We run crewed flight displays at one customer's test ground, and need a single-seat, battery-electric multirotor hoverbike for them. Our ground pilot flies it by radio; the rider sits astride and does not steer.

1. Carry a rider of up to 115 kg, belted in, from a standing vertical take-off. Hover for three minutes with a fifth of the charge left.
2. Weigh no more than 123 kg with batteries and no rider; four of us lift it.
3. Fit, rotors turning, in a bay 2.5 m long, 2.1 m wide and 1.2 m high.
4. Fly outdoors in dry weather, up to 30 °C and 500 m above sea level.
5. Hold height with the full rider after any one motor, or its supply, has failed.
6. Work with our 2.4 GHz control and 915 MHz telemetry sets. Land by itself, undamaged, on firm level ground if the link is lost.
7. Stay dead until the crew is clear. Give the rider a way to cut the power to all rotors that cannot be knocked by accident.
8. Stand with all its weight on the outer ends of one side's ground supports, without taking a permanent bend.
9. Keep the rider's legs out of the front rotors, also when a knee pushes the guard with 100 N. Offer a step that bears the rider.
10. Charge where it stands, within three hours, from our charger: 58.8 V full (51.8 V nominal), 60 A, with a 12 V pilot line.
11. Let us change a propeller or a motor in the field with hand tools.

We expect four a year. This is a premium product: safety comes before price, but the volume pays for no special tooling. The maker should be a small aircraft-prototype workshop with welding, machining, sheet work, composites, printing and trimming, and the usual suppliers for moulding, castings, heat treatment, coating, electronics and propulsion parts.

## Design

**1. What has to be lifted**

The rider is 115 kg. My mass sum for the machine, with batteries and leads, comes to 143 kg, so I size everything for 258 kg, or 2,531 N. That is 20 kg over the brief's empty mass. Twelve packs alone weigh 12 × 4.04 = 48 kg, and fewer would cost hover time or the spare channel.

The other cases are:
- one motor dead in thin, warm air
- all the weight on one side's ground supports
- the rider standing on the step, 1,128 N
- 100 N on the edge of the leg guard

**2. Twelve rotors in six stacked pairs**

Six single rotors would be simpler. Beside a body 515 mm wide at the waist, a 2.1 m bay allows at most (2,100 − 515) / 2 = 792 mm of diameter, with no gap at all. If one died, the rotor opposite would have to back off to keep the machine level, and four would carry 2,531 / 4 = 633 N each. An upper rotor of a stacked pair takes an estimated 256 N and 8.4 N m in the hover, at 7,300 rpm. At 792 mm, 633 N would take about 8.4 × 633 / 256 × 792 / 610 = 27 N m, twice the 13 N m peak of the motor chosen below. Six singles of 610 mm would need about 7,300 × √(422 / 256) = 9,370 rpm just to hover, and the propellers are made for 9,000.

In a stacked pair the survivor keeps its corner up. The pairs stand in three rows, and the swept circles are at least 191 mm apart. The propellers are 610 mm and the two planes are 220 mm apart. A lower hub can then rise the 42 mm that frees it from its shaft, with 22 mm left under the upper arm. The lower propellers have 13 inches of pitch against 12, because they work in the upper ones' wake and should take the same torque.

**3. Direct drive**

I estimate 8.4 N m per rotor at 7,300 rpm in the hover. The motor is an outrunner rated at 10 N m, with a 13 N m peak, so no reducer is needed. At 220 rpm/V, 8,700 rpm takes 8,700 / 220 = 40 V before losses, which a 51.8 V pack can give.

Two 6001 bearings carry each shaft. If one took all of an upper rotor's 256 N as thrust, it would see an equivalent load of about 384 N. Its life would be (5,100 / 384)³ = 2,340 million turns, over 5,000 hours, before gyroscopic loads.

Three disc springs under each propeller nut keep the clamp on the nylon hub as it creeps. Two pins back up the friction.

**4. One supply per motor**

A common battery bus would carry about 12 × 145 = 1,740 A, and one fault could stop everything. Each motor therefore has its own 14-cell 12 Ah pack, 250 A fuse, contactor and controller.

The charger reaches every pack through its own 4.8 A limiter, diode and relay. The relays close only on the 12 V pilot, so no packs are joined in flight. At 5 A each they would take the charger's whole 60 A, and leave nothing for the flight boards' two small packs. Twelve times 4.8 A leaves 60 − 57.6 = 2.4 A. Two isolated modules on the tail panel, each fed through its side's fuse, charge the small packs with 2 A at 16.8 V. Together they take 2 × 2 × 16.8 / 58.8 = 1.1 A before losses.

**5. A narrow truss to sit astride**

The spine is 250 mm wide and 245 mm deep. It holds the packs on two shelves with the controllers below them, and widens to 515 mm at the middle arms. The frame is 6061-T6 tube, sawn, drilled in jigs and TIG welded, which needs no tooling beyond jigs.

The arms are 25 × 25 × 3. A middle arm at an upper rotor's full 376 N sees 376 × 387.5 / 1,735 = 84 MPa at its root weld, with no help from the ties. Welded 6061 yields at about 110 MPa. The welds' fatigue under the rotors' pulses has to be worked out before release. Round ties join the front tips to each other, and the rear tips to each other and to the middle ones. Stays prop the lower arms.

**6. Ground bars that bend and come back**

With all the weight on one side, each bar's tip takes 1,265 N; the front bar's lies 325.5 mm from its leg. On a 25 × 3 tube that is 1,265 × 325.5 / 1,011 = 407 MPa. The frame's 6061 would yield at 240. The bars are 42CrMo4, hardened to 46 HRC, with a yield of about 1,300 MPa.

Welding would spoil that temper, so each bar is pinned through its neutral axis in milled forks. Two M8 screws hold each fork's shank in its leg.

**7. Rider, guard and step**

The seat is a cloth sling between two tubes. It falls at 22°, so it pulls each tube inward with 564 / tan 22° = 1,400 N. Two bridges and a cross tube hold the tubes apart, and foam below is there for a hard landing; how much it absorbs is to be shown by a drop test.

The leg shield is 4 mm polycarbonate, clear so that the rider sees the ground. Its folds stand 31 mm from the front blades. A rib and two gussets stiffen its wings.

The nose deck is the step. It spans 200 mm between the rails and is 248 mm long. At 4 mm, with the load spread along it, it sees 1,128 × 200 / 4 / 661 = 85 MPa. The 1.5 mm of the other panels would see about 600 MPa and fold.

**8. Two of everything that thinks**

Two flight boards each have their own small pack, regulator, receiver, position sensor and range sensor. They ride on a steel raft on soft mounts, which resonate well below the rotors' 120 to 145 Hz.

The key only wakes the boards; a radio command closes the contactors. The rider's stop button is on the outer face of the right armrest, sunk in a collar and under a sprung cover.

**Making**

- Frame: sawn tube and bar, welded, then powder coated.
- Panels, trays, riser and seat pan: laser-cut 5052 sheet, folded where needed. A new shape costs only a file.
- Motor parts: 48 sets a year, turned and milled from bar, tube and plate.
- Shield: cut from sheet and bent hot. Rib and gussets are routed, which leaves a square edge for cement.
- Bought: stators, magnets, propellers, bearings, packs, controllers, contactors, fuses, sensors, belt.

**Cables**

- Three 25 mm² cores run under each arm through three welded clips. Their bullets pass the clips singly, then click into one shell.
- Signal leads and the small packs' charging leads leave the seat riser through one edged slot; only those to the position sensors pass a grommet in its rear wall. From the slot, the stop button's two leads run to the armrest's post and climb inside it.
- The arming lead has its own plug type, since a bus lead in its place could close the contactors.

**Assembly and service**

1. Weld and coat the frame; bolt on the ground bars.
2. Wire each power floor on the bench, lower it in, add the shelf and strap in the packs.
3. Build and balance the motors, bolt them on and plug them in.
4. Fit shield, console, panels, avionics and seat.
5. Check spin directions and the stop circuit, then fit the propellers, lower ones first.

A propeller comes off by one nut, a motor by two bolts and a plug behind a side panel, once the ties on its leads, and on a middle arm their tape, are cut.

**Check against the brief**

1. Rider and hover: to be tested. 12 Ah × 0.8 / 145 A gives 4.0 minutes. The lap belt is held by the two rear seat bolts; the strength of these anchors isn't worked out yet, and must be before anyone flies.
2. Empty mass: missed, 143 kg against 123. Packs for just three minutes, 145 × 3 / 60 / 0.8 = 9.1 Ah, would save only about 48 × 2.9 / 12 = 12 kg. So the buyer must say before release whether six people can lift it, at 143 / 6 = 24 kg each plus a share of the guards that point 9 calls for.
3. Bay: met, at 2,235 × 1,900 × 1,075 mm without the rider, against 2,500 × 2,100 × 1,200.
4. Warm, high air: to be tested; I estimate 335 kg of lift at 30 °C and 500 m. The motors are open, so dry weather only.
5. One channel dead: to be tested. The estimate in that air is 288 kg, only 12 % over the weight.
6. Radio sets: the bands match; pairing is to be tested. Automatic landing at 0.5 m/s: to be tested. I estimate 91 of 110 MPa in the worst weld. On flat ground the straight bars do not spring, so a harder landing calls for an inspection.
7. Arming and stop: met only while the circuit is sound, with the button 5 mm below its collar's rim; checked on each machine. One shorted transistor would close all twelve contactors at the key, so each channel needs a second one in series, which isn't in the circuit yet. How the boards stop a motor whose contactor has welded is also still to be settled. In the air, power returns as soon as the rider releases the button; the buyer must say whether a cut should last.
8. One-sided standing: to be tested. The bars see 407 of 1,300 MPa; the frame's welds see an estimated 60 of 110 MPa, and yield before the bars.
9. Step: to be tested with one foot at its edge; with the load spread along it, it sees 85 of 193 MPa. Guard under 100 N: to be tested. Missed at the middle and rear rotors: they have no guard, and the middle ones pass 82 mm from the waist. Before release each side needs a fixed guard that keeps the rider's hands and knees out of both middle rotors, also when he reaches for the stop button; its stiffness, its reach toward the rear rotors and its mass, which eats into the lift left in point 5, have to be worked out. The model doesn't have these guards.
10. Charging: to be tested. The twelve main packs take 9.6 Ah / 4.8 A = 2.0 hours, and the flight boards' two small packs at most 3.3 Ah / 2 A = 1.7 hours, before the current tapers near full.
11. Propeller and motor changes: met with spanner, hex keys, screwdriver and side cutters; a lower hub needs 42 mm of lift and has 64. A worn pack needs the deck, console or seat above it off, and the controllers lie under the shelves.

Price is not costed.

design.py (build123d, millimetres) builds the pieces and their assembly, and ends with product, the parts list, where each made piece names the folder of its shop programs. Its other words: bodies: what moves as one, the first standing still; joins: how the copies of a body hold; joints: a tree, each at 0 in the pose drawn; holds_by: the pair that keeps a setting, or hand, or load; stops: copies that meet at the end of a range; cables: drawn only; order: each copy with the way it comes from, and how far; show: about six seconds of the product at work; carries: the load of its use; yearly: how many are made in a year; spec: the ratings, loads, sizes and flows of such a product; drives: what moves each axis; tools: tool points with their payload; balances: it walks, flies, swims or balances. Part 1 of 4:

FILE: design.py
"""Single-seat multirotor hoverbike: twelve direct-drive rotors in six stacked pairs on a welded aluminium truss.

+x is the pilot's left, +y is aft, the floor is z = 0.
"""
from collections import defaultdict
from dataclasses import dataclass, field
from functools import cache
from math import acos, atan2, cos, degrees, pi, radians, sin, sqrt, tan

from build123d import *


# ---------------------------------------------------------------- sizes

EDGE_BREAK, SMALL_HOLE_RIM = 0.3, 65  # cut edges that a hand meets are broken; holes with a shorter rim lie under heads and nuts

# Truss
TUBE = 25
HALF = TUBE / 2
TRUSS_WALL, POST_WALL, ARM_WALL = 2.5, 3, 3
LOW_Z, LEVEL_PITCH = 152.5, 220
UP_Z = LOW_Z + LEVEL_PITCH
BELLY_Z, DECK_Z = LOW_Z - HALF, UP_Z + HALF
SPINE_X, WAIST_X, TAIL_X = 125, 257.5, 175  # outer faces
NOSE_Y, TAIL_Y = -590, 510
RAIL_X, MID_POST_X, TAIL_POST_X = SPINE_X - HALF, WAIST_X - HALF, TAIL_X - HALF
NOSE_POST_Y, TAIL_POST_Y, KNEE_POST_Y = NOSE_Y + HALF, TAIL_Y - HALF, -238
SHOULDER_ANGLE = 31
LEG_FOOT_Z, KING_FOOT_Z = 36, 27
LEG_BOLT_Z, LEG_BOLT_D = (81, 111), 8
LEG_BOLT_LENGTH, LEG_BOLT_HOLE = 16, 9
GROUND_BAR_D, GROUND_BAR_LENGTH = 25, 876
GROUND_BAR_WALL, STUB, STUB_TOP_Z = 3, 18, 190
FORK_WIDTH, FORK_GAP, FORK_LIFT, FORK_X, FORK_FILLET = 36, 25.3, 1, (-10.5, 10, 18.5), 10  # a leg's foot, from the bar's axis up
FORK_SINK = 13.44  # for ISO 10642 M6
DIAGONAL_D, DIAGONAL_T, DIAGONAL_CLEAR, VENT_D = 16, 6, 28, 3

# Arms, ties and stays
FRONT_X, MID_X, REAR_X = 410, 645, 415
ARM_OVERHANG = 57
TIE_D, TIE_POST_D, STAY_D, ROUND_WALL = 19, 16, 13, 1.5
STAY_FOOT_Z, KING_TIE_Z = 62, 46
STAY_INSET = 72  # inboard of the motor, so that a key reaches the inner bolt
CLIP_LENGTH, CLIP_DEPTH, CLIP_WALL = 16, 19, 1.5
CLIP_INSETS = {UP_Z: (124, 230), LOW_Z: (195, 268)}  # the lower ones stand clear of the stays
CLIP_FROM_ROOT = 54  # room for the leads to bend in under the arm

# Panels, console, shield
PANEL_T, PANEL_HOLE, PANEL_PILOT = 1.5, 4, 2.7
PANEL_TOP, PANEL_BOTTOM = DECK_Z - 6, LOW_Z
DECK_HALF, DECK_SCREW_X = 113, 106.5
STEP_T = 4  # the nose deck is the pilot's step
CONSOLE_HEIGHT, CONSOLE_LENGTH, CONSOLE_SCREW_Y, CHEEK_Z = 60, 150, (-535, -478), 364
FOOT_T, FOOT_BEND, FOOT_X, FOOT_HEIGHT, FOOT_TREAD = 6, 9, (SPINE_X, 201), 85, 93
SHIELD_T, SHIELD_HALF, SHIELD_WING, SHIELD_FOLD, SHIELD_RADIUS = 4, 203, 122, 46, 4
SHIELD_Z, SHIELD_CORNER = (181, 533), 8
SHIELD_LAP, SHIELD_SCREW = 24, (105, 430)  # the lap is screwed to the console, to keep the shield out of the rotors
SHIELD_BOLT_PITCH, SHIELD_BOLT_Z = 38, 215
RIB_Z, RIB_DEPTH, RIB_TIP = DECK_Z + CONSOLE_HEIGHT + 2, 45, 12
GUSSET_X, GUSSET_Y, GUSSET_BOLT_Y = 132, (6, 46), 27  # from the shield's inner face

# Armrests and seat
REST_Z, REST_Y = 643, (-72, 136)
PAD_LENGTH, PAD_WIDTH, PAD_HEIGHT, PAD_CORNER, PAD_EDGE, PAD_Y = 290, 66, 33, 24, 18, 9
PAD_SCREW_Y, PAD_BOARD_T, INSERT_D, INSERT_LENGTH = (-28, 110), 9, 8, 8
STOP_Y, STOP_THREAD, STOP_DEPTH, STOP_HOLE, STOP_EXIT_Z = -50, 16, 18, 10, 300
STOP_COLLAR, STOP_RECESS, GUARD_T, FLAP_T, FLAP_HINGE, FLAP_SWING = (24, 25), 5, 1.5, 2, 17.5, 90
CLOTH = 1
RISER_HALF, RISER_Y, RISER_HEIGHT, RISER_T = 122, (-187, 163), 70, 3
SEAT_Z = DECK_Z + RISER_HEIGHT
SEAT_BOLT_X, SEAT_BOLT_Y, RAIL_INSERT_D = 110, (-150, 130), 14
PAN_T, PAN_Y, PAN_FLARE, PAN_LEAN = 2, (-172, 152), 23, 12
SEAT_TUBE_D, SEAT_WALL, SEAT_TUBE_X, SEAT_TUBE_LENGTH, SEAT_SLOPE = 22, 3, 200, 450, 10
SEAT_TUBE_FRONT = (-251, 586)
SLING_T, SLING_SPAN, SLING_FALL, SLING_SAG = 3, (24, 345), 22, 12
SLING_SCREWS, SLING_HOLE = range(43, 334, 58), 5.3
BATTEN_WIDTH, BATTEN_T = 16, 6
BRIDGE_Y, BRIDGE_Z, BRIDGE_FOOT = 50, (-97, -32), 168
OVAL_Z, OVAL_HEIGHT, OVAL_RADII = -60, 34, (115, 9)
SIDE_WINDOW = ((147, -53, 30), (90, -62, 18))  # its two round ends: x, z, diameter
BRIDGE_T, SEAT_CROSS_Y, SEAT_CROSS_D, PAN_LIP = 6, 414, 16, 34
MID_BRIDGE_Y, MID_BRIDGE_Z = 150, (-99, -66)  # ahead of the sit bones, and deeper than the sling can sag
CUSHION_HALF, SEAT_FOAM_Y, SEAT_BLOCK_Y = 125, (40, 335), (156, 330)
BACK_FOOT, BACK_RECLINE = (100, 521), 22
BACK_HEIGHT, BACK_DEPTH, BACK_EDGE, BACK_CROWN, BACK_TAPER, BACK_WAIST = 603, 33, 18, 135, 15.5, 135
BACK_DISH, BACK_DISH_RADIUS = 6, 2400
SEAM_FIRST, SEAM_PITCH, SEAM_COUNT, SEAM_X, SEAM_RADIUS, SEAM_DEPTH = 95, 86, 5, 138, 5, 2.5
HOOP_FOOT = 24
LUMBAR_HALF, LUMBAR_FOOT = 177, -14
CLOTH_SCREW_AT = 135
MAST_AT, MAST_T, MAST_STRIP, MAST_SHELF, GNSS, GNSS_X = 520, 2, 20, (130, 64), (50, 16), 33  # behind the head rest
BRACKET_T, HOOP_BOLTS, TUBE_BOLTS = 3, (40, 76), (368, 434)
BELT_WIDTH, BELT_T, BUCKLE_AT = 48, 2, 215

# Motor, heights above the arm
MOTOR_D = 102
MOUNT_T, LUG_REACH, LUG_WIDTH, LUG_HOLE_R = 8, 72, 14, 64
MOUNT_BOLT_R, CARRIER_SCREW_R, MOUNT_BORE = 30, 41, 23
INLET_R, INLET_D, INLET_ANGLE = 35, 22, 40
FLANGE_TOP = 15
SCOOP_R, SCOOP_D, SCOOP_ARC, SCOOP_Z = 47, 20, 30, 10.5  # four air slots in the base, between the lugs
BELL_Z = (16, 81)
RIM, RIM_D, RING_BORE, SKIRT_BORE = 9, 97, 95, 90
SKIRT_SCREWS, CAP_SCREWS = 6, 12
VENTS, VENT_R, VENT_WIDTH, VENT_ARC = 6, 35, 13, 24
STACK_Z, STATOR_D, STATOR_BORE, TEETH, TOOTH_WIDTH, POLES, MAGNET_T = (25, 65), 88, 38, 24, 5.2, 20, 2.9
HUB_D, HUB_TOP, LIP_D = 44, 67, 24
BEARING_BORE, BEARING_D, BEARING_WIDTH, BEARING_Z = 12, 28, 8, (6.5, 57)  # bearing 6001
SHOULDER_D, SHAFT_Z, SHAFT_TAP_DEPTH = 16, (7, 155), 17
COLLAR_T, COLLAR_BORE, COLLAR_SINK = 5, 6.6, 13.44  # for ISO 10642 M6
SPACER_D, SPACER_NECK = 22, 4
KEY_WIDTH, KEY_LENGTH, KEY_Z, KEYSEAT_R, KEYWAY_R = 4, 20, 97, 3.5, 7.8  # DIN 6885 A 4 x 4 x 20
CAP_Z = BELL_Z[1] - RIM
BOSS_D, BOSS_TOP, BOSS_FLANGE_D, BOSS_FLANGE_T, BOSS_SCREW_R = 30, 113, 54, 4, 21
PIN_D, PIN_R, PIN_LENGTH, PIN_DEPTH, PIN_POCKET = 4, 11.5, 30, 10, 2.5
STATOR_PIN, STATOR_PIN_Z, STATOR_PIN_OUT = (3, 6), 35, 2
PILOT_DEPTH, WASHER_T = 1.8, 1.6
PROP_HUB_T, PROP_WASHER_D, PROP_WASHER_BORE, PROP_WASHER_T = 18, 35, 10.5, 5
SPRINGS, SPRING, SPRING_FREE, SPRING_FITTED = 3, (28, 10.2, 1.5), 0.7, 0.2  # disc springs DIN 2093; their cone's height, free and fitted
PROP_TOP = BOSS_TOP + PROP_HUB_T
NUT_Z = PROP_TOP + PROP_WASHER_T + SPRINGS * SPRING[2] + SPRING_FITTED
UPPER_PITCH, LOWER_PITCH = 12, 13  # inches; the lower rotor works in the upper one's wake, and is coarser so that both take the same torque
# Blade rows of the upper propeller: radius, chord, thickness, twist, share of aerofoil in the section, sweep
BLADE = [(0, 40, 19.5, 0, 0, 0), (6, 38.5, 19.5, 0, 0, 0), (12, 34, 19, 0, 0, 0), (18, 28.5, 17.5, 4, 0.1, 0), (24, 26, 15, 14, 0.3, 0),
         (32, 28, 12, 28, 0.6, 0), (42, 35, 10, 36, 0.85, 0), (55, 45, 8.8, 37, 1, 0), (70, 53, 8, 34, 1, 0), (90, 57, 7.3, 29, 1, 0),
         (115, 57, 6.6, 24, 1, 0), (145, 53, 5.8, 19, 1, 0), (180, 46, 5, 16, 1, 0), (215, 38, 4.2, 13, 1, -1), (250, 29, 3.4, 12, 1, -2),
         (280, 21, 2.6, 10, 1, -3), (297, 16, 2.1, 10, 1, -4), (305, 11, 1.8, 9, 1, -5)]
# Blade angles from +x: upper, lower
BLADE_ANGLES = {"front left": (89, 82), "front right": (91, 87), "middle left": (87, 95), "middle right": (83, 83), "rear left": (91, 87), "rear right": (86, 86)}

# Power bays
BAY_Y, BAY_LENGTH, BAY_HALF, ROW_PITCH, TRAY_T = (-279, 249), 450, 98, 150, 2
BEARER_T, PILLAR_X, PILLAR_HEIGHT = 10, 76, 86
FLOOR_TOP = BELLY_Z + TRAY_T
SHELF_Z = FLOOR_TOP + PILLAR_HEIGHT
SHELF_HALF, SHELF_LIP, SHELF_END, CUSHION_T = 87, 20, 32, 10
PACK_STOP_Y, PACK_STOP_T, BUFFER = 236, 8, (150, 20, 10)
PACK, PACK_Y = (172, 74, 140), ROW_PITCH / 4
PACK_Z = SHELF_Z + TRAY_T + CUSHION_T
BOOT, BOOT_Y, BOOT_Z, CHARGE_LEAD_Z, MONITOR_LEAD_Z = (13, 14, 42), 22, 75, 110, 98
FUSE, FUSE_PITCH, FUSE_BODY, FUSE_AT = (68, 16, 1.5), 50.8, (29, 19, 10.7), (23, 51)  # MEGA pattern, on the pack's plain end at y, z
PLINTH, FUSE_COVER_T, FUSE_BARB = (74, 21, 4), 1.5, 0.5
PACK_PLUG_X, PACK_PLUG_D, PACK_PLUG_LENGTH, BULLET_D = 93, 12, 28, 8
# One channel, on the +x side of its row
ESC, ESC_X, ESC_SCREW_Y, ESC_FINS, ESC_FAN = (50, 110, 30), 68, 48, (40, 82, 26), (40, 40, 10)
MINUS_Y, BUS_X, BUS_Y = -30, (67, 86), 40
PHASE_SOCKET, PHASE_PLUG_D, PHASE_PLUG_LENGTH, PHASE_POLE_R = (55, 10, 44), 26, 23, 7
TERMINAL_Z, TERMINAL_THREAD, POST_D, POST_HEIGHT, POST_RIM, POST_BARB = 60, 8, 18, 8, 3, 0.7
BAR_T, BAR_WIDTH, BAR_PITCH, BAR_HOLE = 4, 16, 52, 8.5
LUG_T, LUG_LENGTH, LUG_BARREL, LEAD_LANE = 3, 29, 11, 101
HOOD_T, HOOD_MOUTH = 2, 15
CONTACTOR_D, CONTACTOR_Y, CONTACTOR_PITCH, CONTACTOR_FLANGE, CONTACTOR_HOLES, COIL_X = 56, 32.5, 27, (80, 18, 12), 68, -20
CONTACTOR_IN, CONTACTOR_OUT = CONTACTOR_Y - CONTACTOR_PITCH / 2, CONTACTOR_Y + CONTACTOR_PITCH / 2
RANGER, RANGER_SCREW_X, RANGER_NECK = (44, 28, 16), 16, (8, 8)
# On the tail panel: x, z and, for the aerials, up or down
CHARGER_AT, CHARGER_THREAD, CHARGER_DEPTH = (0, 290), 24, 26
HOLDER, HOLDER_X, HOLDER_SCREWS, CHARGING_Z = (44, 20, 24), 44, 28, 238
AERIALS, AERIAL_LENGTH = [(-70, 335, 1), (-25, 335, 1), (0, 200, -1)], 150

# Avionics in the riser
AVIONICS_T, DAMPER_HEIGHT, STANDOFF_HEIGHT, BOARD_T, BOARD_INSET = 4, 8, 8, 1.6, 5
AVIONICS_Z = DECK_Z + AVIONICS_T
RAFT, RAFT_Y, DAMPER_GRID = (200, 76, 3), -80, (184, 60)
FLIGHT_BOARD, ARMING_BOARD = (80, 70), (150, 90)
FLIGHT_AT, ARMING_AT = ((43, RAFT_Y), (-43, RAFT_Y)), (10, 57)
# Sockets on the boards, from each board's middle; the arming board's are those of the left channel, and the right one's lie opposite
FLIGHT_SOCKETS = {"power": (-20, -29), "receiver": (0, -29), "telemetry": (20, -29), "twin": (33, -6), "fore": (-20, 28), "aft": (0, 28), "packs": (20, 28), "arming": (-20, 17),
                  "position": (-34.5, 14.5), "range": (-34.5, -3)}
ARMING_SOCKETS = {"pack": (67, 10), "key": (27, 14), "regulator": (67, -10), "stop": (38, 0), "flight": (48, -14)}
COIL_SOCKETS, LAMP_SOCKET = [(x, y) for y in (-38, 38) for x in (50, 32, 14)], (0, 10)
AUX_PACK, AUX_AT, AUX_CUSHION_T = (100, 46, 35), (51, -150), 3
STRAP_WIDTH, STRAP_T = 16, 1.5
LOOM_SLOT, LOOM_Y = (160, 14), -24
LAMP_Y, KEY_Y, SWITCH_Z, MAST_LEAD_X = 20, 50, DECK_Z + 38, 19
MODULE, MODULE_Y, REGULATOR_X, RECEIVER_X = (30, 44, 14), 130, 76, 38

X, Y, Z = Vector(1, 0, 0), Vector(0, 1, 0), Vector(0, 0, 1)
ON_BASE = (Align.CENTER, Align.CENTER, Align.MIN)
UNDER = (Align.CENTER, Align.CENTER, Align.MAX)
LEVELS = (UP_Z, LOW_Z)
PLACES = defaultdict(list)


def place(name, *spots):
    """Notes where copies of a piece stand, and gives their names."""
    first = len(PLACES[name])
    PLACES[name] += [s.location if isinstance(s, Plane) else s for s in spots]
    return [f"{name}-{k + 1}" for k in range(first, len(PLACES[name]))]


def named(*names):
    return [f"{name}-{k + 1}" for name in names for k in range(len(PLACES[name]))]


def across(v):
    """The same point or direction on the right side."""
    return Vector(-v.X, v.Y, v.Z)


def turned_over(plane, thickness=0):
    """Where a piece that is symmetric through its thickness lies on the right side."""
    return Plane(across(plane.origin + plane.z_dir * thickness), across(plane.x_dir), -across(plane.z_dir))


def facing(at, out):
    """The place of a screw, nut or switch that bears at a point and stands out along a direction."""
    return Plane(at, z_dir=out).location


def heading(angle):
    return Vector(cos(radians(angle)), sin(radians(angle)))


def point(location, *xyz):
    return (location * Pos(*xyz)).position


def turned(profile):
    """A round piece from its half section (radius, height)."""
    with BuildPart() as piece:
        with BuildSketch(Plane.XZ):
            Polygon(*profile, align=None)
        revolve(axis=Axis.Z)
    return piece.part


def sleeve(outside, bore, length):
    with BuildPart() as piece:
        Cylinder(outside / 2, length, align=ON_BASE)
        Hole(bore / 2)
    return piece.part


def outline(corners, holes=(), radius=0):
    """A flat shape from its corners, with round holes (x, y, diameter)."""
    with BuildSketch() as shape:
        with BuildLine():
            Polyline(*corners, close=True)
        make_face()
        if radius:
            fillet(shape.vertices(), radius)
        for x, y, d in holes:
            with Locations((x, y)):
                Circle(d / 2, mode=Mode.SUBTRACT)
    return Sketch([f if f.normal_at().Z > 0 else -f for f in shape.faces()])


def box_corners(x0, x1, y0, y1):
    return [(x0, y0), (x1, y0), (x1, y1), (x0, y1)]


def plate(shape, thickness):
    with BuildPart() as piece:
        extrude(shape, thickness, dir=Z)
    return piece.part


# ---------------------------------------------------------------- sawn members

def square(wall=TRUSS_WALL):
    return {"type": "box", "w": TUBE, "h": TUBE, "wall": wall, "r": 0}


def round_tube(d, wall=ROUND_WALL):
    return {"type": "tube", "d": d, "wall": wall}


@dataclass
class Member:
    """A length of stock from a to b. start, end: the normal of the face that an end lands on; cope: the diameter of the tube that it straddles."""
    section: dict
    a: Vector
    b: Vector
    start: Vector = None
    end: Vector = None
    up: Vector = field(default_factory=lambda: Z)
    cope: tuple = (0, 0)
    holes: dict = field(default_factory=dict)

    def __post_init__(self):
        self.a, self.b = Vector(self.a), Vector(self.b)
        self.length, self.along = (self.b - self.a).length, (self.b - self.a).normalized()
        self.plane = Plane(self.a, self.along, (self.up - self.along * self.up.dot(self.along)).normalized())
        self.width, self.height = (self.section.get(k, self.section.get("d")) for k in "wh")

    def cuts(self):
        """The outward normals of both end faces, in the piece's own axes."""
        normals = [Vector(*((n or self.along).dot(axis) for axis in (self.plane.x_dir, self.plane.y_dir, self.plane.z_dir))).normalized() for n in (self.start, self.end)]
        return [n if n.X * way > 0 else -n for n, way in zip(normals, (-1, 1))]

    def holds(self, p):
        """Whether a point in the piece's own axes lies within its outside."""
        inside = sqrt(p.Y ** 2 + p.Z ** 2) < self.width / 2 if "d" in self.section else abs(p.Y) < self.width / 2 and abs(p.Z) < self.height / 2
        return inside and all((p - X * x).dot(n) < 0 for x, n in zip((0, self.length), self.cuts()))


MEMBERS = {}


def member(name, piece, sides="left", moves=((0, 0, 0),)):
    """Enters a member and its copies. sides: "left" as drawn, "both" turned over for the right, "shifted" moved across to the right."""
    MEMBERS[name] = piece
    planes = {"left": [piece.plane], "both": [piece.plane, turned_over(piece.plane)], "shifted": [piece.plane, Plane(across(piece.a), piece.along, piece.plane.z_dir)]}[sides]
    return place(name, *(Pos(*move) * p.location for move in moves for p in planes))


def member_at(p):
    """The piece, copy and place of the member that a point lies in."""
    for name, piece in MEMBERS.items():
        for label, spot in zip(named(name), PLACES[name]):
            if (p - spot.position).length < piece.length + TUBE and piece.holds(point(spot.inverse(), *p)):
                return piece, label, spot


def drill(at, into, d, through=False, tap=0):
    """Puts a hole in the member whose face a screw enters at a point: through its near wall, or right through."""
    piece, _, spot = member_at(at + into)
    p, q = (point(spot.inverse(), *v) for v in (at, at + into))
    way = Vector(*(round(c, 6) for c in q - p))
    depth = (piece.width if abs(way.Y) > 0.5 else piece.height) if through else piece.section["wall"] + 2
    if through and way.Y + way.Z > 0:
        p, way = p + way * depth, -way
    piece.holes[tuple(round(c, 2) + 0 for c in p)] = (way, d, depth, tap)


def sawn(name, open_end=None):
    """A member as it leaves the saw and the drill jig, along x from 0. open_end: 0 or -1, the first or last end, if it stands free; its edges are broken."""
    m = MEMBERS[name]
    spare, wall = 6 * m.width, m.section.get("wall")
    with BuildPart() as piece:
        with BuildSketch(Plane.YZ.offset(-spare)):
            if "d" in m.section:
                Circle(m.width / 2)
                Circle(m.width / 2 - wall, mode=Mode.SUBTRACT)
            else:
                Rectangle(m.width, m.height)
                if wall:
                    Rectangle(m.width - 2 * wall, m.height - 2 * wall, mode=Mode.SUBTRACT)
        extrude(amount=m.length + 2 * spare)
        for x, normal, cope in zip((0, m.length), m.cuts(), m.cope):
            split(bisect_by=Plane(X * x + normal * cope_horn(m, cope), z_dir=normal), keep=Keep.BOTTOM)
            if cope:
                with Locations(X * x + normal * cope / 2):
                    Cylinder(cope / 2, 2 * m.height, mode=Mode.SUBTRACT)
        if open_end is not None:
            chamfer(piece.faces().sort_by(Axis.X)[open_end].edges(), EDGE_BREAK)
        for at, (way, d, depth, tap) in m.holes.items():
            with Locations(facing(Vector(at) - way, way)):
                Cylinder((tap or d) / 2, depth + 1.01, align=ON_BASE, mode=Mode.SUBTRACT)
    return piece.part


def cope_horn(m, cope):
    """How far the horns of a coped end reach past its root."""
    return round(cope / 2 - sqrt(cope ** 2 - (m.width - 1) ** 2) / 2, 1) if cope else 0


BOTH_LEVELS = ((0, 0, 0), (0, 0, -LEVEL_PITCH))
INNER_X, NOSE_IN, TAIL_IN = SPINE_X - TUBE, NOSE_Y + TUBE, TAIL_Y - TUBE
member("Nose post", Member(square(wall=POST_WALL), (RAIL_X, NOSE_POST_Y, LEG_FOOT_Z), (RAIL_X, NOSE_POST_Y, DECK_Z), up=Y), "shifted")
member("Mid post", Member(square(wall=POST_WALL), (MID_POST_X, 0, KING_FOOT_Z), (MID_POST_X, 0, REST_Z - HALF), up=Y), "both")
member("Tail post", Member(square(wall=POST_WALL), (TAIL_POST_X, TAIL_POST_Y, LEG_FOOT_Z), (TAIL_POST_X, TAIL_POST_Y, DECK_Z), up=Y), "shifted")
member("Knee post", Member(square(), (RAIL_X, KNEE_POST_Y, LOW_Z + HALF), (RAIL_X, KNEE_POST_Y, UP_Z - HALF), up=Y), "shifted")
member("Nose cross", Member(square(), (-INNER_X, NOSE_POST_Y, UP_Z), (INNER_X, NOSE_POST_Y, UP_Z)), moves=BOTH_LEVELS)

# The body's outline in plan: waist, shoulder diagonal forward to the spine, hip diagonal aft to the tail
SHOULDER = Vector(-sin(radians(SHOULDER_ANGLE)), -cos(radians(SHOULDER_ANGLE)))
HIP = Vector(TAIL_X - WAIST_X, TAIL_IN - HALF).normalized()
SHOULDER_LENGTH, HIP_LENGTH = (SPINE_X - WAIST_X) / SHOULDER.X, (TAIL_X - WAIST_X) / HIP.X
SHOULDER_X, HIP_INSET = WAIST_X + HALF / SHOULDER.Y, HALF / HIP.Y
for level, z in zip(("Upper", "Lower"), LEVELS):
    member(f"{level} mid cross", Member(square(), (TUBE - WAIST_X, 0, z), (WAIST_X - TUBE, 0, z)))
    member(f"{level} tail cross", Member(square(), (TUBE - TAIL_X, TAIL_POST_Y, z), (TAIL_X - TUBE, TAIL_POST_Y, z)))
    member(f"{level} front rail", Member(square(), (RAIL_X, NOSE_IN, z), (RAIL_X, -HALF, z)), "both")
    member(f"{level} rear rail", Member(square(), (RAIL_X, HALF, z), (RAIL_X, TAIL_IN, z)), "both")
    root = Vector(SHOULDER_X, -HALF, z)
    member(f"{level} shoulder", Member(square(), root, root + SHOULDER * ((SPINE_X - SHOULDER_X) / SHOULDER.X), Y, X), "both")
    member(f"{level} hip", Member(square(), (WAIST_X - HIP_INSET, HALF, z), (TAIL_X - HIP_INSET, TAIL_IN, z), Y, Y), "both")

foot, head = Vector(MID_POST_X, HALF, LOW_Z + DIAGONAL_CLEAR), Vector(TAIL_POST_X, TAIL_IN, UP_Z - DIAGONAL_CLEAR)
member("Hip diagonal", Member(round_tube(DIAGONAL_D), foot, head, Y, Y, up=(head - foot).cross(Y)), "both")
# The nose bay's diagonal is a flat bar, which leaves the motor leads a lane beside it
foot, head = Vector(SPINE_X - DIAGONAL_T / 2, NOSE_IN, LOW_Z + DIAGONAL_CLEAR), Vector(SPINE_X - DIAGONAL_T / 2, KNEE_POST_Y - HALF, UP_Z - DIAGONAL_CLEAR)
member("Nose diagonal", Member({"type": "rect", "w": TUBE, "h": DIAGONAL_T}, foot, head, Y, Y, up=X), "both")

# Arms: root on the body, the face that it lands on, direction, and the motor's distance from the root
MITRE = HALF * sqrt(2)
ROWS = {"front": (Vector(SPINE_X, NOSE_Y + MITRE), X, -45, (FRONT_X - SPINE_X) * sqrt(2)),
        "middle": (Vector(WAIST_X, 0), X, 0, MID_X - WAIST_X),
        "rear": (Vector(TAIL_X - MITRE, TAIL_Y), Y, 45, (REAR_X - TAIL_X + MITRE) * sqrt(2))}


def on_arm(row, inset, z, aside=0):
    """A point of a left arm: so far inboard of its motor, and to the aft side of its centre line."""
    root, _, angle, reach = ROWS[row]
    return root + heading(angle) * (reach - inset) + heading(angle + 90) * aside + Z * z


ARM_CLIPS = {}
for row, (_, face, angle, reach) in ROWS.items():
    arms = member(f"{row.title()} arm", Member(square(wall=ARM_WALL), on_arm(row, reach, UP_Z), on_arm(row, -ARM_OVERHANG, UP_Z), face), "both", BOTH_LEVELS)
    for z, left, right in zip(LEVELS, arms[::2], arms[1::2]):
        spots = [on_arm(row, inset, z - HALF - CLIP_DEPTH) for inset in (*CLIP_INSETS[z], reach - CLIP_FROM_ROOT)]
        ARM_CLIPS[left] = place("Cable clip", *(Plane(at, heading(angle), Z) for at in spots))
        ARM_CLIPS[right] = place("Cable clip", *(Plane(across(at), across(heading(angle)), Z) for at in spots))

for row, way in (("front", -1), ("rear", 1)):
    tip, face = on_arm(row, 0, UP_Z) - X * MITRE, heading(ROWS[row][2] + 90)
    member(f"{row.title()} tie", Member(round_tube(TIE_D), across(tip), tip, across(face), face), moves=BOTH_LEVELS)
FRONT_Y, REAR_Y = on_arm("front", 0, 0).Y, on_arm("rear", 0, 0).Y
member("Tie post", Member(round_tube(TIE_POST_D), (0, FRONT_Y, LOW_Z + TIE_D / 2), (0, FRONT_Y, UP_Z - TIE_D / 2), up=X, cope=(TIE_D, TIE_D)), moves=((0, 0, 0), (0, REAR_Y - FRONT_Y, 0)))
member("Side tie", Member(round_tube(TIE_D), on_arm("middle", 4, UP_Z, HALF), on_arm("rear", -2, UP_Z, -HALF), Y, heading(135)), "both", BOTH_LEVELS)

# Under the body: chords to the front arms, ties between the legs, crossed braces, and a stay to each lower arm
CHORD_D, CHORD_START, CHORD_END = 16, 38, 30
CHORD_Z = BELLY_Z + CHORD_D / 2
SHOULDER_FACE = Plane((WAIST_X, -HALF, 0), -SHOULDER, Vector(-SHOULDER.Y, SHOULDER.X))
HIP_FACE = Plane((WAIST_X, HALF, 0), HIP, Vector(HIP.Y, -HIP.X))
member("Chord", Member(round_tube(CHORD_D), SHOULDER_FACE.origin + SHOULDER * CHORD_START + Z * CHORD_Z, on_arm("front", ROWS["front"][3] - CHORD_END, CHORD_Z, HALF), SHOULDER_FACE.z_dir, heading(45)), "both")
LEG_TIE_Z, KNEE_BRACE = 70, 60
member("Nose leg tie", Member(round_tube(STAY_D), (-INNER_X, NOSE_POST_Y, LEG_TIE_Z), (INNER_X, NOSE_POST_Y, LEG_TIE_Z)))
member("Tail leg tie", Member(round_tube(STAY_D), (TUBE - TAIL_X, TAIL_POST_Y, LEG_TIE_Z), (TAIL_X - TUBE, TAIL_POST_Y, LEG_TIE_Z)))
member("King tie", Member(round_tube(STAY_D), (TUBE - WAIST_X, 0, KING_TIE_Z), (WAIST_X - TUBE, 0, KING_TIE_Z)))
brace = Member(round_tube(STAY_D), (MID_POST_X, -HALF, KING_TIE_Z + 2), (-RAIL_X, NOSE_IN, STAY_FOOT_Z - 2), Y, Y)
brace = Member(brace.section, brace.a, brace.b, Y, Y, up=brace.along.cross(Y))
member("Cross brace", brace)
place("Cross brace", Pos(0, 0, -STAY_D - 1) * turned_over(brace.plane).location)
member("Knee brace", Member(round_tube(STAY_D), (WAIST_X - TUBE, 0, BELLY_Z - KNEE_BRACE), (WAIST_X - TUBE - KNEE_BRACE, 0, BELLY_Z), X, Z, up=Y), "both")


def stay(foot, face, tip):
    return Member(round_tube(STAY_D), foot, tip, face, Z, up=(tip - foot).cross(Z))


member("Middle stay", stay(Vector(WAIST_X, 0, KING_TIE_Z), X, on_arm("middle", STAY_INSET, BELLY_Z)), "both")
for row, foot, face in (("front", Vector(SPINE_X, NOSE_POST_Y, STAY_FOOT_Z), X), ("rear", Vector(TAIL_POST_X, TAIL_Y, STAY_FOOT_Z), Y)):
    tip = on_arm(row, STAY_INSET, BELLY_Z)
    member(f"Left {row} stay", stay(foot, face, tip))
    member(f"Right {row} stay", stay(across(foot), face, across(tip)))

RAILS = [member(name, Member(square(), (side * MID_POST_X, REST_Y[0], REST_Z), (side * MID_POST_X, REST_Y[1], REST_Z)))[0] for name, side in (("Left armrest rail", 1), ("Armrest rail", -1))]
member("Pack stop", Member({"type": "rect", "w": PACK_STOP_T, "h": TUBE}, (-INNER_X, BAY_Y[0], UP_Z), (INNER_X, BAY_Y[0], UP_Z)), moves=[(0, way * (PACK_STOP_Y + PACK_STOP_T / 2), 0) for way in (-1, 1)])
BEARER_Y = [y + way * ROW_PITCH / 2 for y in BAY_Y for way in (-1, 1)]
member("Bearer", Member({"type": "rect", "w": TUBE, "h": BEARER_T}, (4 - SPINE_X, 0, BELLY_Z - BEARER_T / 2), (SPINE_X - 4, 0, BELLY_Z - BEARER_T / 2)), moves=[(0, y, 0) for y in BEARER_Y])
FRAME = list(MEMBERS)

# Ground bars: unwelded springs of chrome-molybdenum tube, hardened and tempered, each pinned through its neutral axis in the forks of two stubs, so that it bends freely and the legs take no moment from it.
# Each is waxed inside, and goes into its forks with jointing compound, which keeps water from between steel and aluminium. Two screws draw each stub against its leg's wall.
STUB_SHIFT, BAR_Z = HALF - POST_WALL - STUB / 2, GROUND_BAR_D / 2
GROUND_BARS = {"Ground bar": (RAIL_X, NOSE_POST_Y, -1), "Tail ground bar": (TAIL_POST_X, TAIL_POST_Y, 1)}
for name, (leg_x, y, way) in GROUND_BARS.items():
    bar_y = y + way * STUB_SHIFT
    member(name, Member(round_tube(GROUND_BAR_D, GROUND_BAR_WALL), (-GROUND_BAR_LENGTH / 2, bar_y, BAR_Z), (GROUND_BAR_LENGTH / 2, bar_y, BAR_Z)))
    for x in (leg_x, -leg_x):
        for z in LEG_BOLT_Z:
            drill(Vector(x, y + way * HALF, z), Y * -way, LEG_BOLT_HOLE)
            place("Leg bolt", facing((x, y + way * HALF, z), Y * way))
        drill(Vector(x, bar_y - GROUND_BAR_D / 2, BAR_Z), Y, 6.6, through=True)
        place("Leg stub", Plane((x + STUB / 2, bar_y, BAR_Z), Z, -X))
        place("Fork bolt", facing((x, bar_y - FORK_WIDTH / 2, BAR_Z), -Y))  # flush, and painted over
        place("Fork nut", facing((x, bar_y + FORK_WIDTH / 2, BAR_Z), Y))


def make_nose_post():
    return sawn("Nose post")


def make_mid_post():
    return sawn("Mid post", open_end=0)


def make_tail_post():
    return sawn("Tail post")


def make_knee_post():
    return sawn("Knee post")


def make_nose_cross():
    return sawn("Nose cross")


def make_upper_mid_cross():
    return sawn("Upper mid cross")


def make_upper_tail_cross():
    return sawn("Upper tail cross")


def make_upper_front_rail():
    return sawn("Upper front rail")


def make_upper_rear_rail():
    return sawn("Upper rear rail")


def make_upper_shoulder():
    return sawn("Upper shoulder")


def make_upper_hip():
    return sawn("Upper hip")


def make_lower_mid_cross():
    return sawn("Lower mid cross")


def make_lower_tail_cross():
    return sawn("Lower tail cross")


def make_lower_front_rail():
    return sawn("Lower front rail")


def make_lower_rear_rail():
    return sawn("Lower rear rail")


def make_lower_shoulder():
    return sawn("Lower shoulder")


def make_lower_hip():
    return sawn("Lower hip")


def make_hip_diagonal():
    return sawn("Hip diagonal")


def make_nose_diagonal():
    return sawn("Nose diagonal")


def make_front_arm():
    return sawn("Front arm", open_end=-1)


def make_middle_arm():
    return sawn("Middle arm", open_end=-1)


def make_rear_arm():
    return sawn("Rear arm", open_end=-1)


def make_front_tie():
    return sawn("Front tie")


def make_rear_tie():
    return sawn("Rear tie")


def make_tie_post():
    return sawn("Tie post")


def make_side_tie():
    return sawn("Side tie")


def make_chord():
    return sawn("Chord")


def make_nose_leg_tie():
    return sawn("Nose leg tie")


def make_tail_leg_tie():
    return sawn("Tail leg tie")


def make_king_tie():
    return sawn("King tie")


def make_cross_brace():
    return sawn("Cross brace")


def make_knee_brace():
    return sawn("Knee brace")


def make_middle_stay():
    return sawn("Middle stay")


def make_left_front_stay():
    return sawn("Left front stay")


def make_right_front_stay():
    return sawn("Right front stay")


def make_left_rear_stay():
    return sawn("Left rear stay")


def make_right_rear_stay():
    return sawn("Right rear stay")


def make_armrest_rail():
    return sawn("Armrest rail")


def make_left_armrest_rail():
    return sawn("Left armrest rail")


def make_pack_stop():
    return sawn("Pack stop")


def make_bearer():
    return sawn("Bearer")


def make_ground_bar():
    return sawn("Ground bar")


def make_tail_ground_bar():
    return sawn("Tail ground bar")


def stub_outline():
    """A shank with a fork at its foot; x runs up the leg from the ground bar's axis."""
    (toe, knee, neck), top = FORK_X, STUB_TOP_Z - BAR_Z
    side = [(toe, FORK_WIDTH / 2), (knee, FORK_WIDTH / 2), (neck, STUB / 2), (top - 1, STUB / 2), (top, STUB / 2 - 1)]
    with BuildSketch() as shape:
        add(outline(side + [(x, -y) for x, y in reversed(side)]))
        fillet([v for v in shape.vertices() if abs(v.X - neck) < 0.01], FORK_FILLET)
        with Locations((FORK_LIFT - FORK_GAP / 2, 0)):
            SlotCenterToCenter(FORK_GAP, FORK_GAP, mode=Mode.SUBTRACT)
    return shape.sketch


def make_leg_stub():
    with BuildPart() as stub:
        extrude(stub_outline(), STUB, dir=Z)
        with Locations(*(facing((z - BAR_Z, -STUB / 2, STUB / 2), -Y) for z in LEG_BOLT_Z)):
            Hole(LEG_BOLT_D / 2)  # tapped
        with Locations(facing((0, -FORK_WIDTH / 2, STUB / 2), -Y)):
            CounterSinkHole(3.3, FORK_SINK / 2, counter_sink_angle=90)
    return stub.part


def make_cable_clip():
    with BuildPart() as clip:
        Box(CLIP_LENGTH, TUBE, CLIP_DEPTH, align=ON_BASE)
        with Locations((0, 0, CLIP_WALL)):
            Box(CLIP_LENGTH, TUBE - 2 * CLIP_WALL, CLIP_DEPTH, align=ON_BASE, mode=Mode.SUBTRACT)
    return clip.part


# ---------------------------------------------------------------- folded sheet

@dataclass
class Flange:
    """A wall folded up (angle > 0) or down from the base's edge a-b, with the base on the edge's right. Its shape has x along the edge from a, y out from the bend."""
    a: tuple
    b: tuple
    angle: float
    shape: Sketch = None

    def edge(self):
        return Plane(Vector(self.a), Vector(self.b) - Vector(self.a), Z)

    def width(self):
        return (Vector(self.b) - Vector(self.a)).length

    def pivot(self, thickness, radius):
        return thickness + radius if self.angle > 0 else -radius

    def folded(self, thickness, radius):
        height = self.pivot(thickness, radius)
        return self.edge().location * Pos(0, 0, height) * Rot(self.angle, 0, 0) * Pos(0, 0, -height)


@dataclass
class Blank:
    thickness: float
    radius: float
    base: Sketch
    flanges: list


UNDERSIDE, TOP = 0, -1  # of a flat blank


def sheet_wall(shape, thickness, folds, brushed):
    """A flat wall. On its brushed faces the edges of outline and windows are broken, except along the folds (pairs of points)."""
    def free(edge):
        return not any(all(abs((edge @ u - a).cross(Vector(b) - a).Z) < 1e-3 for u in (0, 0.5, 1)) for a, b in folds)

    with BuildPart() as wall:
        extrude(shape, thickness, dir=Z)
        wires = [wire for side in brushed for wire in wall.faces().sort_by(Axis.Z)[side].wires() if wire.length > SMALL_HOLE_RIM]
        if edges := [edge for wire in wires for edge in wire.edges() if free(edge)]:
            chamfer(edges, EDGE_BREAK)
    return wall.part


def folded(blank, brushed=()):
    t, r = blank.thickness, blank.radius
    base = sheet_wall(blank.base, t, [(flange.a, flange.b) for flange in blank.flanges], brushed)
    walls = [sheet_wall(flange.shape, t, [((0, 0), (flange.width(), 0))], brushed) for flange in blank.flanges]
    with BuildPart() as piece:
        add(base)
        for flange, wall in zip(blank.flanges, walls):
            edge = flange.edge()
            root = edge.location * Face(Wire.make_polygon([(0, 0, 0), (flange.width(), 0, 0), (flange.width(), 0, t), (0, 0, t)]))
            revolve(root, Axis(edge.origin + Z * flange.pivot(t, r), edge.x_dir * (1 if flange.angle > 0 else -1)), abs(flange.angle))
            add(flange.folded(t, r) * wall)
    return piece.part


def tongue(x0, x1, length, radius, holes=()):
    """A plain wall whose two free corners are rounded."""
    with BuildSketch() as shape:
        add(outline(box_corners(x0, x1, 0, length), holes))
        fillet(shape.vertices().group_by(Axis.Y)[-1], radius)
    return shape.sketch


def eared(width, corners, ear=2):
    """The corners of a wall that is wider than its bend: it steps out a little above the bend."""
    return [(0, 0), (width, 0), (width, ear), *corners, (0, ear)]


# ---------------------------------------------------------------- panels

PANELS = {}


def panel(name, plane, corners, screws, both=True, thickness=PANEL_T, screw="Panel screw", holes=()):
    """A flat panel on the truss, with a tapping screw and its pilot hole at each of its screw holes."""
    PANELS[name] = (corners, [*((u, v, PANEL_HOLE) for u, v in screws), *holes], thickness)
    place(name, plane, *([turned_over(plane, thickness)] if both else []))
    for u, v in screws:
        at = plane.from_local_coords((u, v))
        for p, out in [(at, plane.z_dir), (across(at), across(plane.z_dir))][:1 + both]:
            drill(p, -out, PANEL_PILOT)
            place(screw, facing(p + out * thickness, out))


def flat_panel(name):
    corners, holes, thickness = PANELS[name]
    return plate(outline(corners, holes, 2), thickness)


def on_diagonal(face, way, distance, inset):
    return tuple(face.origin + way * distance - face.z_dir * inset)[:2]


DECK = Plane.XY.offset(DECK_Z)
CONSOLE_END = NOSE_Y + CONSOLE_LENGTH
TOP_SCREW, BOTTOM_SCREW, NOTCH_Z = UP_Z - 1, LOW_Z + 8, UP_Z - 35
for name, y0, y1, thickness, screw in (("Nose deck", CONSOLE_END + 4, RISER_Y[0] - 1, STEP_T, "Step screw"), ("Tail deck", RISER_Y[1] + 1, TAIL_Y - 4, PANEL_T, "Panel screw")):
    panel(name, DECK, box_corners(-DECK_HALF, DECK_HALF, y0, y1), [(x, y) for x in (-DECK_SCREW_X, DECK_SCREW_X) for y in (y0 + 22, y1 - 36)], False, thickness, screw)
COVER_X, POST_CLEAR = RISER_HALF + 2, (WAIST_X - TUBE - 4, HALF + 4)
panel("Shoulder cover", DECK, [(COVER_X, -0.5), (COVER_X, -226), (WAIST_X - 7, -POST_CLEAR[1]), (POST_CLEAR[0], -POST_CLEAR[1]), (POST_CLEAR[0], -0.5)],
      [(142, -7), on_diagonal(SHOULDER_FACE, SHOULDER, 45, HALF), on_diagonal(SHOULDER_FACE, SHOULDER, 205, HALF)])
panel("Hip cover", DECK, [(COVER_X, 0.5), (POST_CLEAR[0], 0.5), POST_CLEAR, (WAIST_X - 4, POST_CLEAR[1]), (TAIL_X - 7, TAIL_Y - 4), (COVER_X, TAIL_Y - 4)],
      [(205, 7), on_diagonal(HIP_FACE, HIP, 240, HALF), on_diagonal(HIP_FACE, HIP, 450, HALF), (137, TAIL_POST_Y)])
SIDE_FRONT, SIDE_REAR, CHEEK_END = NOSE_Y + 74, KNEE_POST_Y - 8, CONSOLE_END - 16

panel("Nose side", Plane.YZ.offset(SPINE_X), [(SIDE_FRONT + 40, PANEL_BOTTOM), (SIDE_REAR, PANEL_BOTTOM), (SIDE_REAR, PANEL_TOP), (CHEEK_END, PANEL_TOP), (CHEEK_END, CHEEK_Z - 1),
                                              (SIDE_FRONT, CHEEK_Z - 1), (SIDE_FRONT, NOTCH_Z), (NOSE_IN - 4, NOTCH_Z), (NOSE_IN - 4, LOW_Z + 22), (SIDE_FRONT + 40, LOW_Z + 22)], [(y, z) for y in (-440, -270) for z in (TOP_SCREW, BOTTOM_SCREW)])
SHOULDER_END, HIP_END = 14 - SHOULDER_LENGTH, HIP_LENGTH + 1
panel("Shoulder side", SHOULDER_FACE, [(SHOULDER_END, PANEL_BOTTOM), (-110, PANEL_BOTTOM), (-70, LOW_Z + 4), (-3, LOW_Z + 4), (-3, NOTCH_Z), (-28, NOTCH_Z), (-28, UP_Z - 10), (-3, UP_Z - 10),
                                       (-3, PANEL_TOP), (SHOULDER_END, PANEL_TOP)], [(-34, TOP_SCREW), (-205, TOP_SCREW), (-34, BOTTOM_SCREW), (-225, BOTTOM_SCREW)])
panel("Hip side", HIP_FACE, box_corners(5, HIP_END - 3, PANEL_BOTTOM - 6, PANEL_TOP), [(u, z) for u in (35, 445) for z in (TOP_SCREW, LOW_Z + 2)])
panel("Nose panel", Plane.XZ.offset(-NOSE_Y), box_corners(3 - SPINE_X, SPINE_X - 3, LOW_Z + 4, UP_Z - 6), [(x, z) for x in (-RAIL_X, RAIL_X) for z in (200, 330)], both=False)
TAIL_EDGE = TAIL_X - 2 * MITRE - 5
HOLDER_HOLES = [side * HOLDER_X + way * HOLDER_SCREWS / 2 for side in (1, -1) for way in (1, -1)]
tail_side = [(60, PANEL_BOTTOM - 6), (60, LOW_Z + 36), (TAIL_EDGE, LOW_Z + 36), (TAIL_EDGE, NOTCH_Z - 20), (85, NOTCH_Z - 20), (85, PANEL_TOP)]
panel("Tail panel", Plane((0, TAIL_Y, 0), -X, Y), tail_side + [(-x, z) for x, z in reversed(tail_side)], [(x, z) for x in (-45, 45) for z in (TOP_SCREW, LOW_Z + 2)], both=False,
      holes=[(-CHARGER_AT[0], CHARGER_AT[1], CHARGER_THREAD + 0.5), *((-x, z, 6.5) for x, z, _ in AERIALS), *((-x, CHARGER_AT[1], 4.5) for x in HOLDER_HOLES)])


def make_nose_deck():
    return flat_panel("Nose deck")


def make_tail_deck():
    return flat_panel("Tail deck")


def make_shoulder_cover():
    return flat_panel("Shoulder cover")


def make_hip_cover():
    return flat_panel("Hip cover")


def make_nose_side():
    return flat_panel("Nose side")


def make_shoulder_side():
    return flat_panel("Shoulder side")


def make_hip_side():
    return flat_panel("Hip side")


def make_nose_panel():
    return flat_panel("Nose panel")


def make_tail_panel():
    return flat_panel("Tail panel")


CONSOLE_SLOPE = degrees(atan2(CONSOLE_HEIGHT - 4, CONSOLE_LENGTH))
CONSOLE_HALF, CONSOLE_BEND = SPINE_X - PANEL_T, PANEL_T
CONSOLE_AT = Pos(0, NOSE_Y + SHIELD_T + PANEL_T + CONSOLE_BEND * (1 + sin(radians(CONSOLE_SLOPE))), DECK_Z + CONSOLE_HEIGHT - PANEL_T) * Rot(-CONSOLE_SLOPE, 0, 0)
place("Console", CONSOLE_AT)
for y in CONSOLE_SCREW_Y:
    for side in (1, -1):
        drill(Vector(side * SPINE_X, y, UP_Z), X * -side, PANEL_PILOT)
        place("Panel screw", facing((side * (SPINE_X + PANEL_T), y, UP_Z), X * side))


def console_blank():
    """The wedge on the nose: a sloping top, a front wall that stands on the truss, and two cheeks that are screwed to the rails."""
    length = (CONSOLE_LENGTH - 10) / cos(radians(CONSOLE_SLOPE))
    front = Flange((CONSOLE_HALF - 1, 0), (1 - CONSOLE_HALF, 0), -90 - CONSOLE_SLOPE)
    drop = point(CONSOLE_AT * front.folded(PANEL_T, CONSOLE_BEND), 0, 0, 0).Z - DECK_Z
    pilots = [(front.width() / 2 + side * SHIELD_SCREW[0], drop + DECK_Z - SHIELD_SCREW[1], PANEL_PILOT) for side in (1, -1)]
    front.shape = outline(eared(front.width(), [(front.width() + 2, 2), (front.width() + 2, drop), (-2, drop), (-2, 2)]), pilots)
    cheeks = [Flange((CONSOLE_HALF, length - 22), (CONSOLE_HALF, 1), -90), Flange((-CONSOLE_HALF, 1), (-CONSOLE_HALF, length - 22), -90)]
    for cheek, way in zip(cheeks, (1, -1)):
        wall = CONSOLE_AT * cheek.folded(PANEL_T, CONSOLE_BEND)
        rear, fore = [point(wall, u, 0, 0) for u in (0, cheek.width())][::way]
        corners = [(rear.Y, rear.Z), (fore.Y, fore.Z), (fore.Y, DECK_Z + 0.5), (NOSE_Y + 40, DECK_Z + 0.5), (NOSE_Y + 40, CHEEK_Z), (rear.Y, CHEEK_Z)]
        corners, screws = ([tuple(point(wall.inverse(), rear.X, y, z))[:2] for y, z in spots] for spots in (corners, [(y, UP_Z) for y in CONSOLE_SCREW_Y]))
        cheek.shape = outline(corners, [(u, v, PANEL_HOLE) for u, v in screws])
    return Blank(PANEL_T, CONSOLE_BEND, outline(box_corners(-CONSOLE_HALF, CONSOLE_HALF, 0, length)), [*cheeks, front])


def make_console():
    return folded(console_blank())


FOOT_WIDTH, FOOT_MIDDLE, FOOT_Z = FOOT_X[1] - FOOT_X[0], sum(FOOT_X) / 2, LOW_Z + HALF
place("Foot plate", *(Pos(side * FOOT_MIDDLE, NOSE_Y + FOOT_BEND, FOOT_Z) for side in (1, -1)))
SHIELD_BOLTS = [(FOOT_MIDDLE + way * SHIELD_BOLT_PITCH / 2, SHIELD_BOLT_Z) for way in (-1, 1)]
TREAD_Z = FOOT_Z + FOOT_T


def foot_plate_blank():
    """A tread welded to the lower arm's root and along the rail, with a toe wall that carries the shield."""
    toe = tongue(0, FOOT_WIDTH, FOOT_HEIGHT - FOOT_T - FOOT_BEND, 4, [(x - FOOT_X[0], z - FOOT_Z - FOOT_T - FOOT_BEND, 5.5) for x, z in SHIELD_BOLTS])
    tread = tongue(-FOOT_WIDTH / 2, FOOT_WIDTH / 2, FOOT_TREAD, 4, [(x - FOOT_MIDDLE, SHIELD_T + GUSSET_BOLT_Y - FOOT_BEND, 5.5) for x, _ in SHIELD_BOLTS])
    return Blank(FOOT_T, FOOT_BEND, tread, [Flange((FOOT_WIDTH / 2, 0), (-FOOT_WIDTH / 2, 0), 90, toe)])


def make_foot_plate():
    return folded(foot_plate_blank())


place("Shield", Plane.XZ.offset(-NOSE_Y - SHIELD_T))
place("Shield rib", Pos(0, NOSE_Y + SHIELD_T, RIB_Z))
gusset = Plane((0, NOSE_Y + SHIELD_T, TREAD_Z), X, Z)
place("Shield gusset", gusset, turned_over(gusset, SHIELD_T))
place("Step screw", *(facing((side * SHIELD_SCREW[0], NOSE_Y, SHIELD_SCREW[1]), -Y) for side in (1, -1)))
for x, z in SHIELD_BOLTS:
    for side in (1, -1):
        place("Shield bolt", facing((side * x, NOSE_Y - FOOT_T, z), -Y))
        place("Shield washer", facing((side * x, NOSE_Y + SHIELD_T, z), Y))
        place("Shield nut", facing((side * x, NOSE_Y + SHIELD_T + 1, z), Y))
        on_gusset = Pos(side * x, NOSE_Y + SHIELD_T + GUSSET_BOLT_Y, TREAD_Z + SHIELD_T)
        place("Shield washer", on_gusset)
        place("Shield bolt", on_gusset * Pos(0, 0, 1))
        place("Shield nut", on_gusset * facing((0, 0, -SHIELD_T - FOOT_T), -Z))


def shield_blank():
    """The clear leg shield straddles the nose and the upper arms; its wings fold aft, and reach down to the gussets on the treads. Rib and gussets keep the wings out of the rotors."""
    low, high = SHIELD_Z
    gap, arm, roof = SPINE_X + 3, SPINE_X + 2 * MITRE + 5, DECK_Z + CONSOLE_HEIGHT - SHIELD_LAP
    left = [(gap, roof), (gap, DECK_Z + 4), (arm, DECK_Z + 4), (arm, NOTCH_Z - 4), (gap, NOTCH_Z - 4), (gap, low), (SHIELD_HALF, low), (SHIELD_HALF, high)]
    holes = [(x, z, 6) for x, z in SHIELD_BOLTS] + [(*SHIELD_SCREW, 4.5)]
    base = outline(left + [(-x, z) for x, z in reversed(left)], [(side * x, z, d) for x, z, d in holes for side in (1, -1)])
    with BuildSketch() as wing:
        add(outline([(0, 0), (high - low, 0), (high - low, 2), (high - TREAD_Z, 2), (high - TREAD_Z, SHIELD_WING), (0, SHIELD_WING)]))
        fillet(wing.vertices().group_by(Axis.Y)[-1], SHIELD_CORNER)
    other = wing.sketch.rotate(Axis(((high - low) / 2, 0, 0), Y), 180)
    return Blank(SHIELD_T, SHIELD_RADIUS, base, [Flange((SHIELD_HALF, high), (SHIELD_HALF, low), -SHIELD_FOLD, wing.sketch),
                                                 Flange((-SHIELD_HALF, low), (-SHIELD_HALF, high), -SHIELD_FOLD, Sketch([-other.face()]))])


def make_shield():
    return folded(shield_blank())


def wing_stay(start, depth):
    """A flat stay that lies in the shield's left fold, from x = start out to the wing's edge."""
    fold = Vector(SHIELD_HALF + SHIELD_RADIUS * tan(radians(SHIELD_FOLD / 2)), 0)
    tip = fold + heading(SHIELD_FOLD) * (SHIELD_WING - SHIELD_CORNER)
    knee = fold + Vector(-depth * tan(radians(SHIELD_FOLD / 2)), depth)
    with BuildSketch() as shape:
        add(outline([(start, 0), fold, tip, tip + heading(SHIELD_FOLD + 90) * RIB_TIP, knee, (start, depth)]))
        fillet(shape.vertices().sort_by_distance(fold)[0], SHIELD_RADIUS)
        fillet(shape.vertices().sort_by_distance(knee)[0], depth)
        fillet(shape.vertices().group_by(Axis.Y)[-1], SHIELD_T)
    return shape.sketch


def make_shield_rib():
    """A clear bow over the console that ties both wings' edges."""
    with BuildPart() as rib:
        with BuildSketch():
            add(wing_stay(0, RIB_DEPTH))
            mirror(about=Plane.YZ)
        extrude(amount=SHIELD_T, dir=Z)
    return rib.part


def make_shield_gusset():
    """Stays a wing's foot. It lies flat on the tread and is bolted to it, so that the pilot's foot loads no cemented joint."""
    with BuildPart() as gusset:
        with BuildSketch():
            add(wing_stay(GUSSET_X, GUSSET_Y[1]))
            Rectangle(4 * SHIELD_HALF, 2 * GUSSET_Y[0], mode=Mode.SUBTRACT)  # clears the toe wall's bend
            with Locations(*((x, GUSSET_BOLT_Y) for x, _ in SHIELD_BOLTS)):
                Circle(3, mode=Mode.SUBTRACT)
        extrude(amount=SHIELD_T, dir=Z)
    return gusset.part


# ---------------------------------------------------------------- armrests and seat

for side in (1, -1):
    pad = Pos(side * MID_POST_X, PAD_Y, REST_Z + HALF)
    place("Pad board", pad)
    place("Pad foam", pad * Pos(0, 0, PAD_BOARD_T))
    place("Pad cover", pad)
    place("Rail plug", *(Plane((side * MID_POST_X, y, REST_Z), X, Y * way) for y, way in zip(REST_Y, (-1, 1))))
    for y in PAD_SCREW_Y:
        drill(Vector(side * MID_POST_X, y, REST_Z + HALF), -Z, 5.5)
        drill(Vector(side * MID_POST_X, y, REST_Z - HALF), Z, 10.5)  # lets the screw's head in, to bear on the top wall
        place("Pad insert", Pos(side * MID_POST_X, y, REST_Z + HALF))
        place("Pad screw", facing((side * MID_POST_X, y, REST_Z + HALF - TRUSS_WALL), -Z))

# The stop button sits on the right rail's outer face, turned away from the pilot, sunk in its collar and under a sprung cover; its leads run down inside the post
GUARD = Plane((-WAIST_X, STOP_Y, REST_Z), Y, -X).location
FLAP_Z = GUARD_T + STOP_COLLAR[1]
FLAP_PIVOT = (FLAP_HINGE, 0, FLAP_Z + FLAP_T / 2)
drill(GUARD.position, X, STOP_THREAD - 1, tap=STOP_THREAD)
drill(Vector(-MID_POST_X, 0, REST_Z - HALF), Z, STOP_HOLE)
drill(Vector(HALF - MID_POST_X, 0, STOP_EXIT_Z), -X, STOP_HOLE)
place("Stop guard", GUARD)
place("Stop cover", GUARD)
place("Stop button", GUARD * Pos(0, 0, GUARD_T))
place("Post grommet", facing((HALF - MID_POST_X, 0, STOP_EXIT_Z), X), Pos(-MID_POST_X, 0, REST_Z - HALF + TRUSS_WALL))


def pad_form(inset, below=0):
    """The arm pad's upholstered shape, so far under the cloth's face."""
    with BuildPart() as form:
        with BuildSketch(Plane.XY.offset(-below)):
            RectangleRounded(PAD_WIDTH - 2 * inset, PAD_LENGTH - 2 * inset, PAD_CORNER - inset)
        extrude(amount=PAD_HEIGHT - inset + below)
        fillet(form.edges().group_by(Axis.Z)[-1], PAD_EDGE - inset)
    return form.part


def covered(form):
    """A cloth cover from the shape that it is stretched over."""
    with BuildPart() as cover:
        add(form(0))
        add(form(CLOTH, 5), mode=Mode.SUBTRACT)
    return cover.part


def make_pad_cover():
    return covered(pad_form)


def make_pad_board():
    with BuildPart() as board:
        with BuildSketch():
            RectangleRounded(PAD_WIDTH - 2 * CLOTH, PAD_LENGTH - 2 * CLOTH, PAD_CORNER - CLOTH)
        extrude(amount=PAD_BOARD_T)
        with Locations(*((0, y - PAD_Y) for y in PAD_SCREW_Y)):
            Hole(INSERT_D / 2)
    return board.part


def make_rail_plug():
    bore = TUBE - 2 * TRUSS_WALL
    with BuildPart() as plug:
        Box(TUBE, TUBE, 3, align=ON_BASE)
        chamfer(plug.edges().group_by(Axis.Z)[-1], 1)
        Box(bore, bore, 12, align=UNDER)  # ribs left out
    return plug.part


def make_pad_insert():
    return sleeve(INSERT_D, 5, INSERT_LENGTH)


def make_pad_foam():
    with BuildPart() as foam:
        with BuildSketch():
            RectangleRounded(PAD_WIDTH - 8, PAD_LENGTH - 8, PAD_CORNER - 4)
        extrude(amount=20)
    return foam.part


SEAT_BOLTS = [(side * SEAT_BOLT_X, y) for y in SEAT_BOLT_Y for side in (1, -1)]
SEAT_HOLES = [(x, y, 9) for x, y in SEAT_BOLTS]
place("Riser", Pos(0, 0, SEAT_Z - RISER_T))
place("Seat pan", Pos(0, 0, SEAT_Z))
for x, y in SEAT_BOLTS:
    drill(Vector(x, y, DECK_Z), -Z, RAIL_INSERT_D + 0.1, through=True)
    place("Rail insert", Pos(x, y, UP_Z - HALF))
    place("Seat sleeve", Pos(x, y, AVIONICS_Z))
    place("Seat bolt", Pos(x, y, SEAT_Z + PAN_T + BELT_T * (y > 0)))
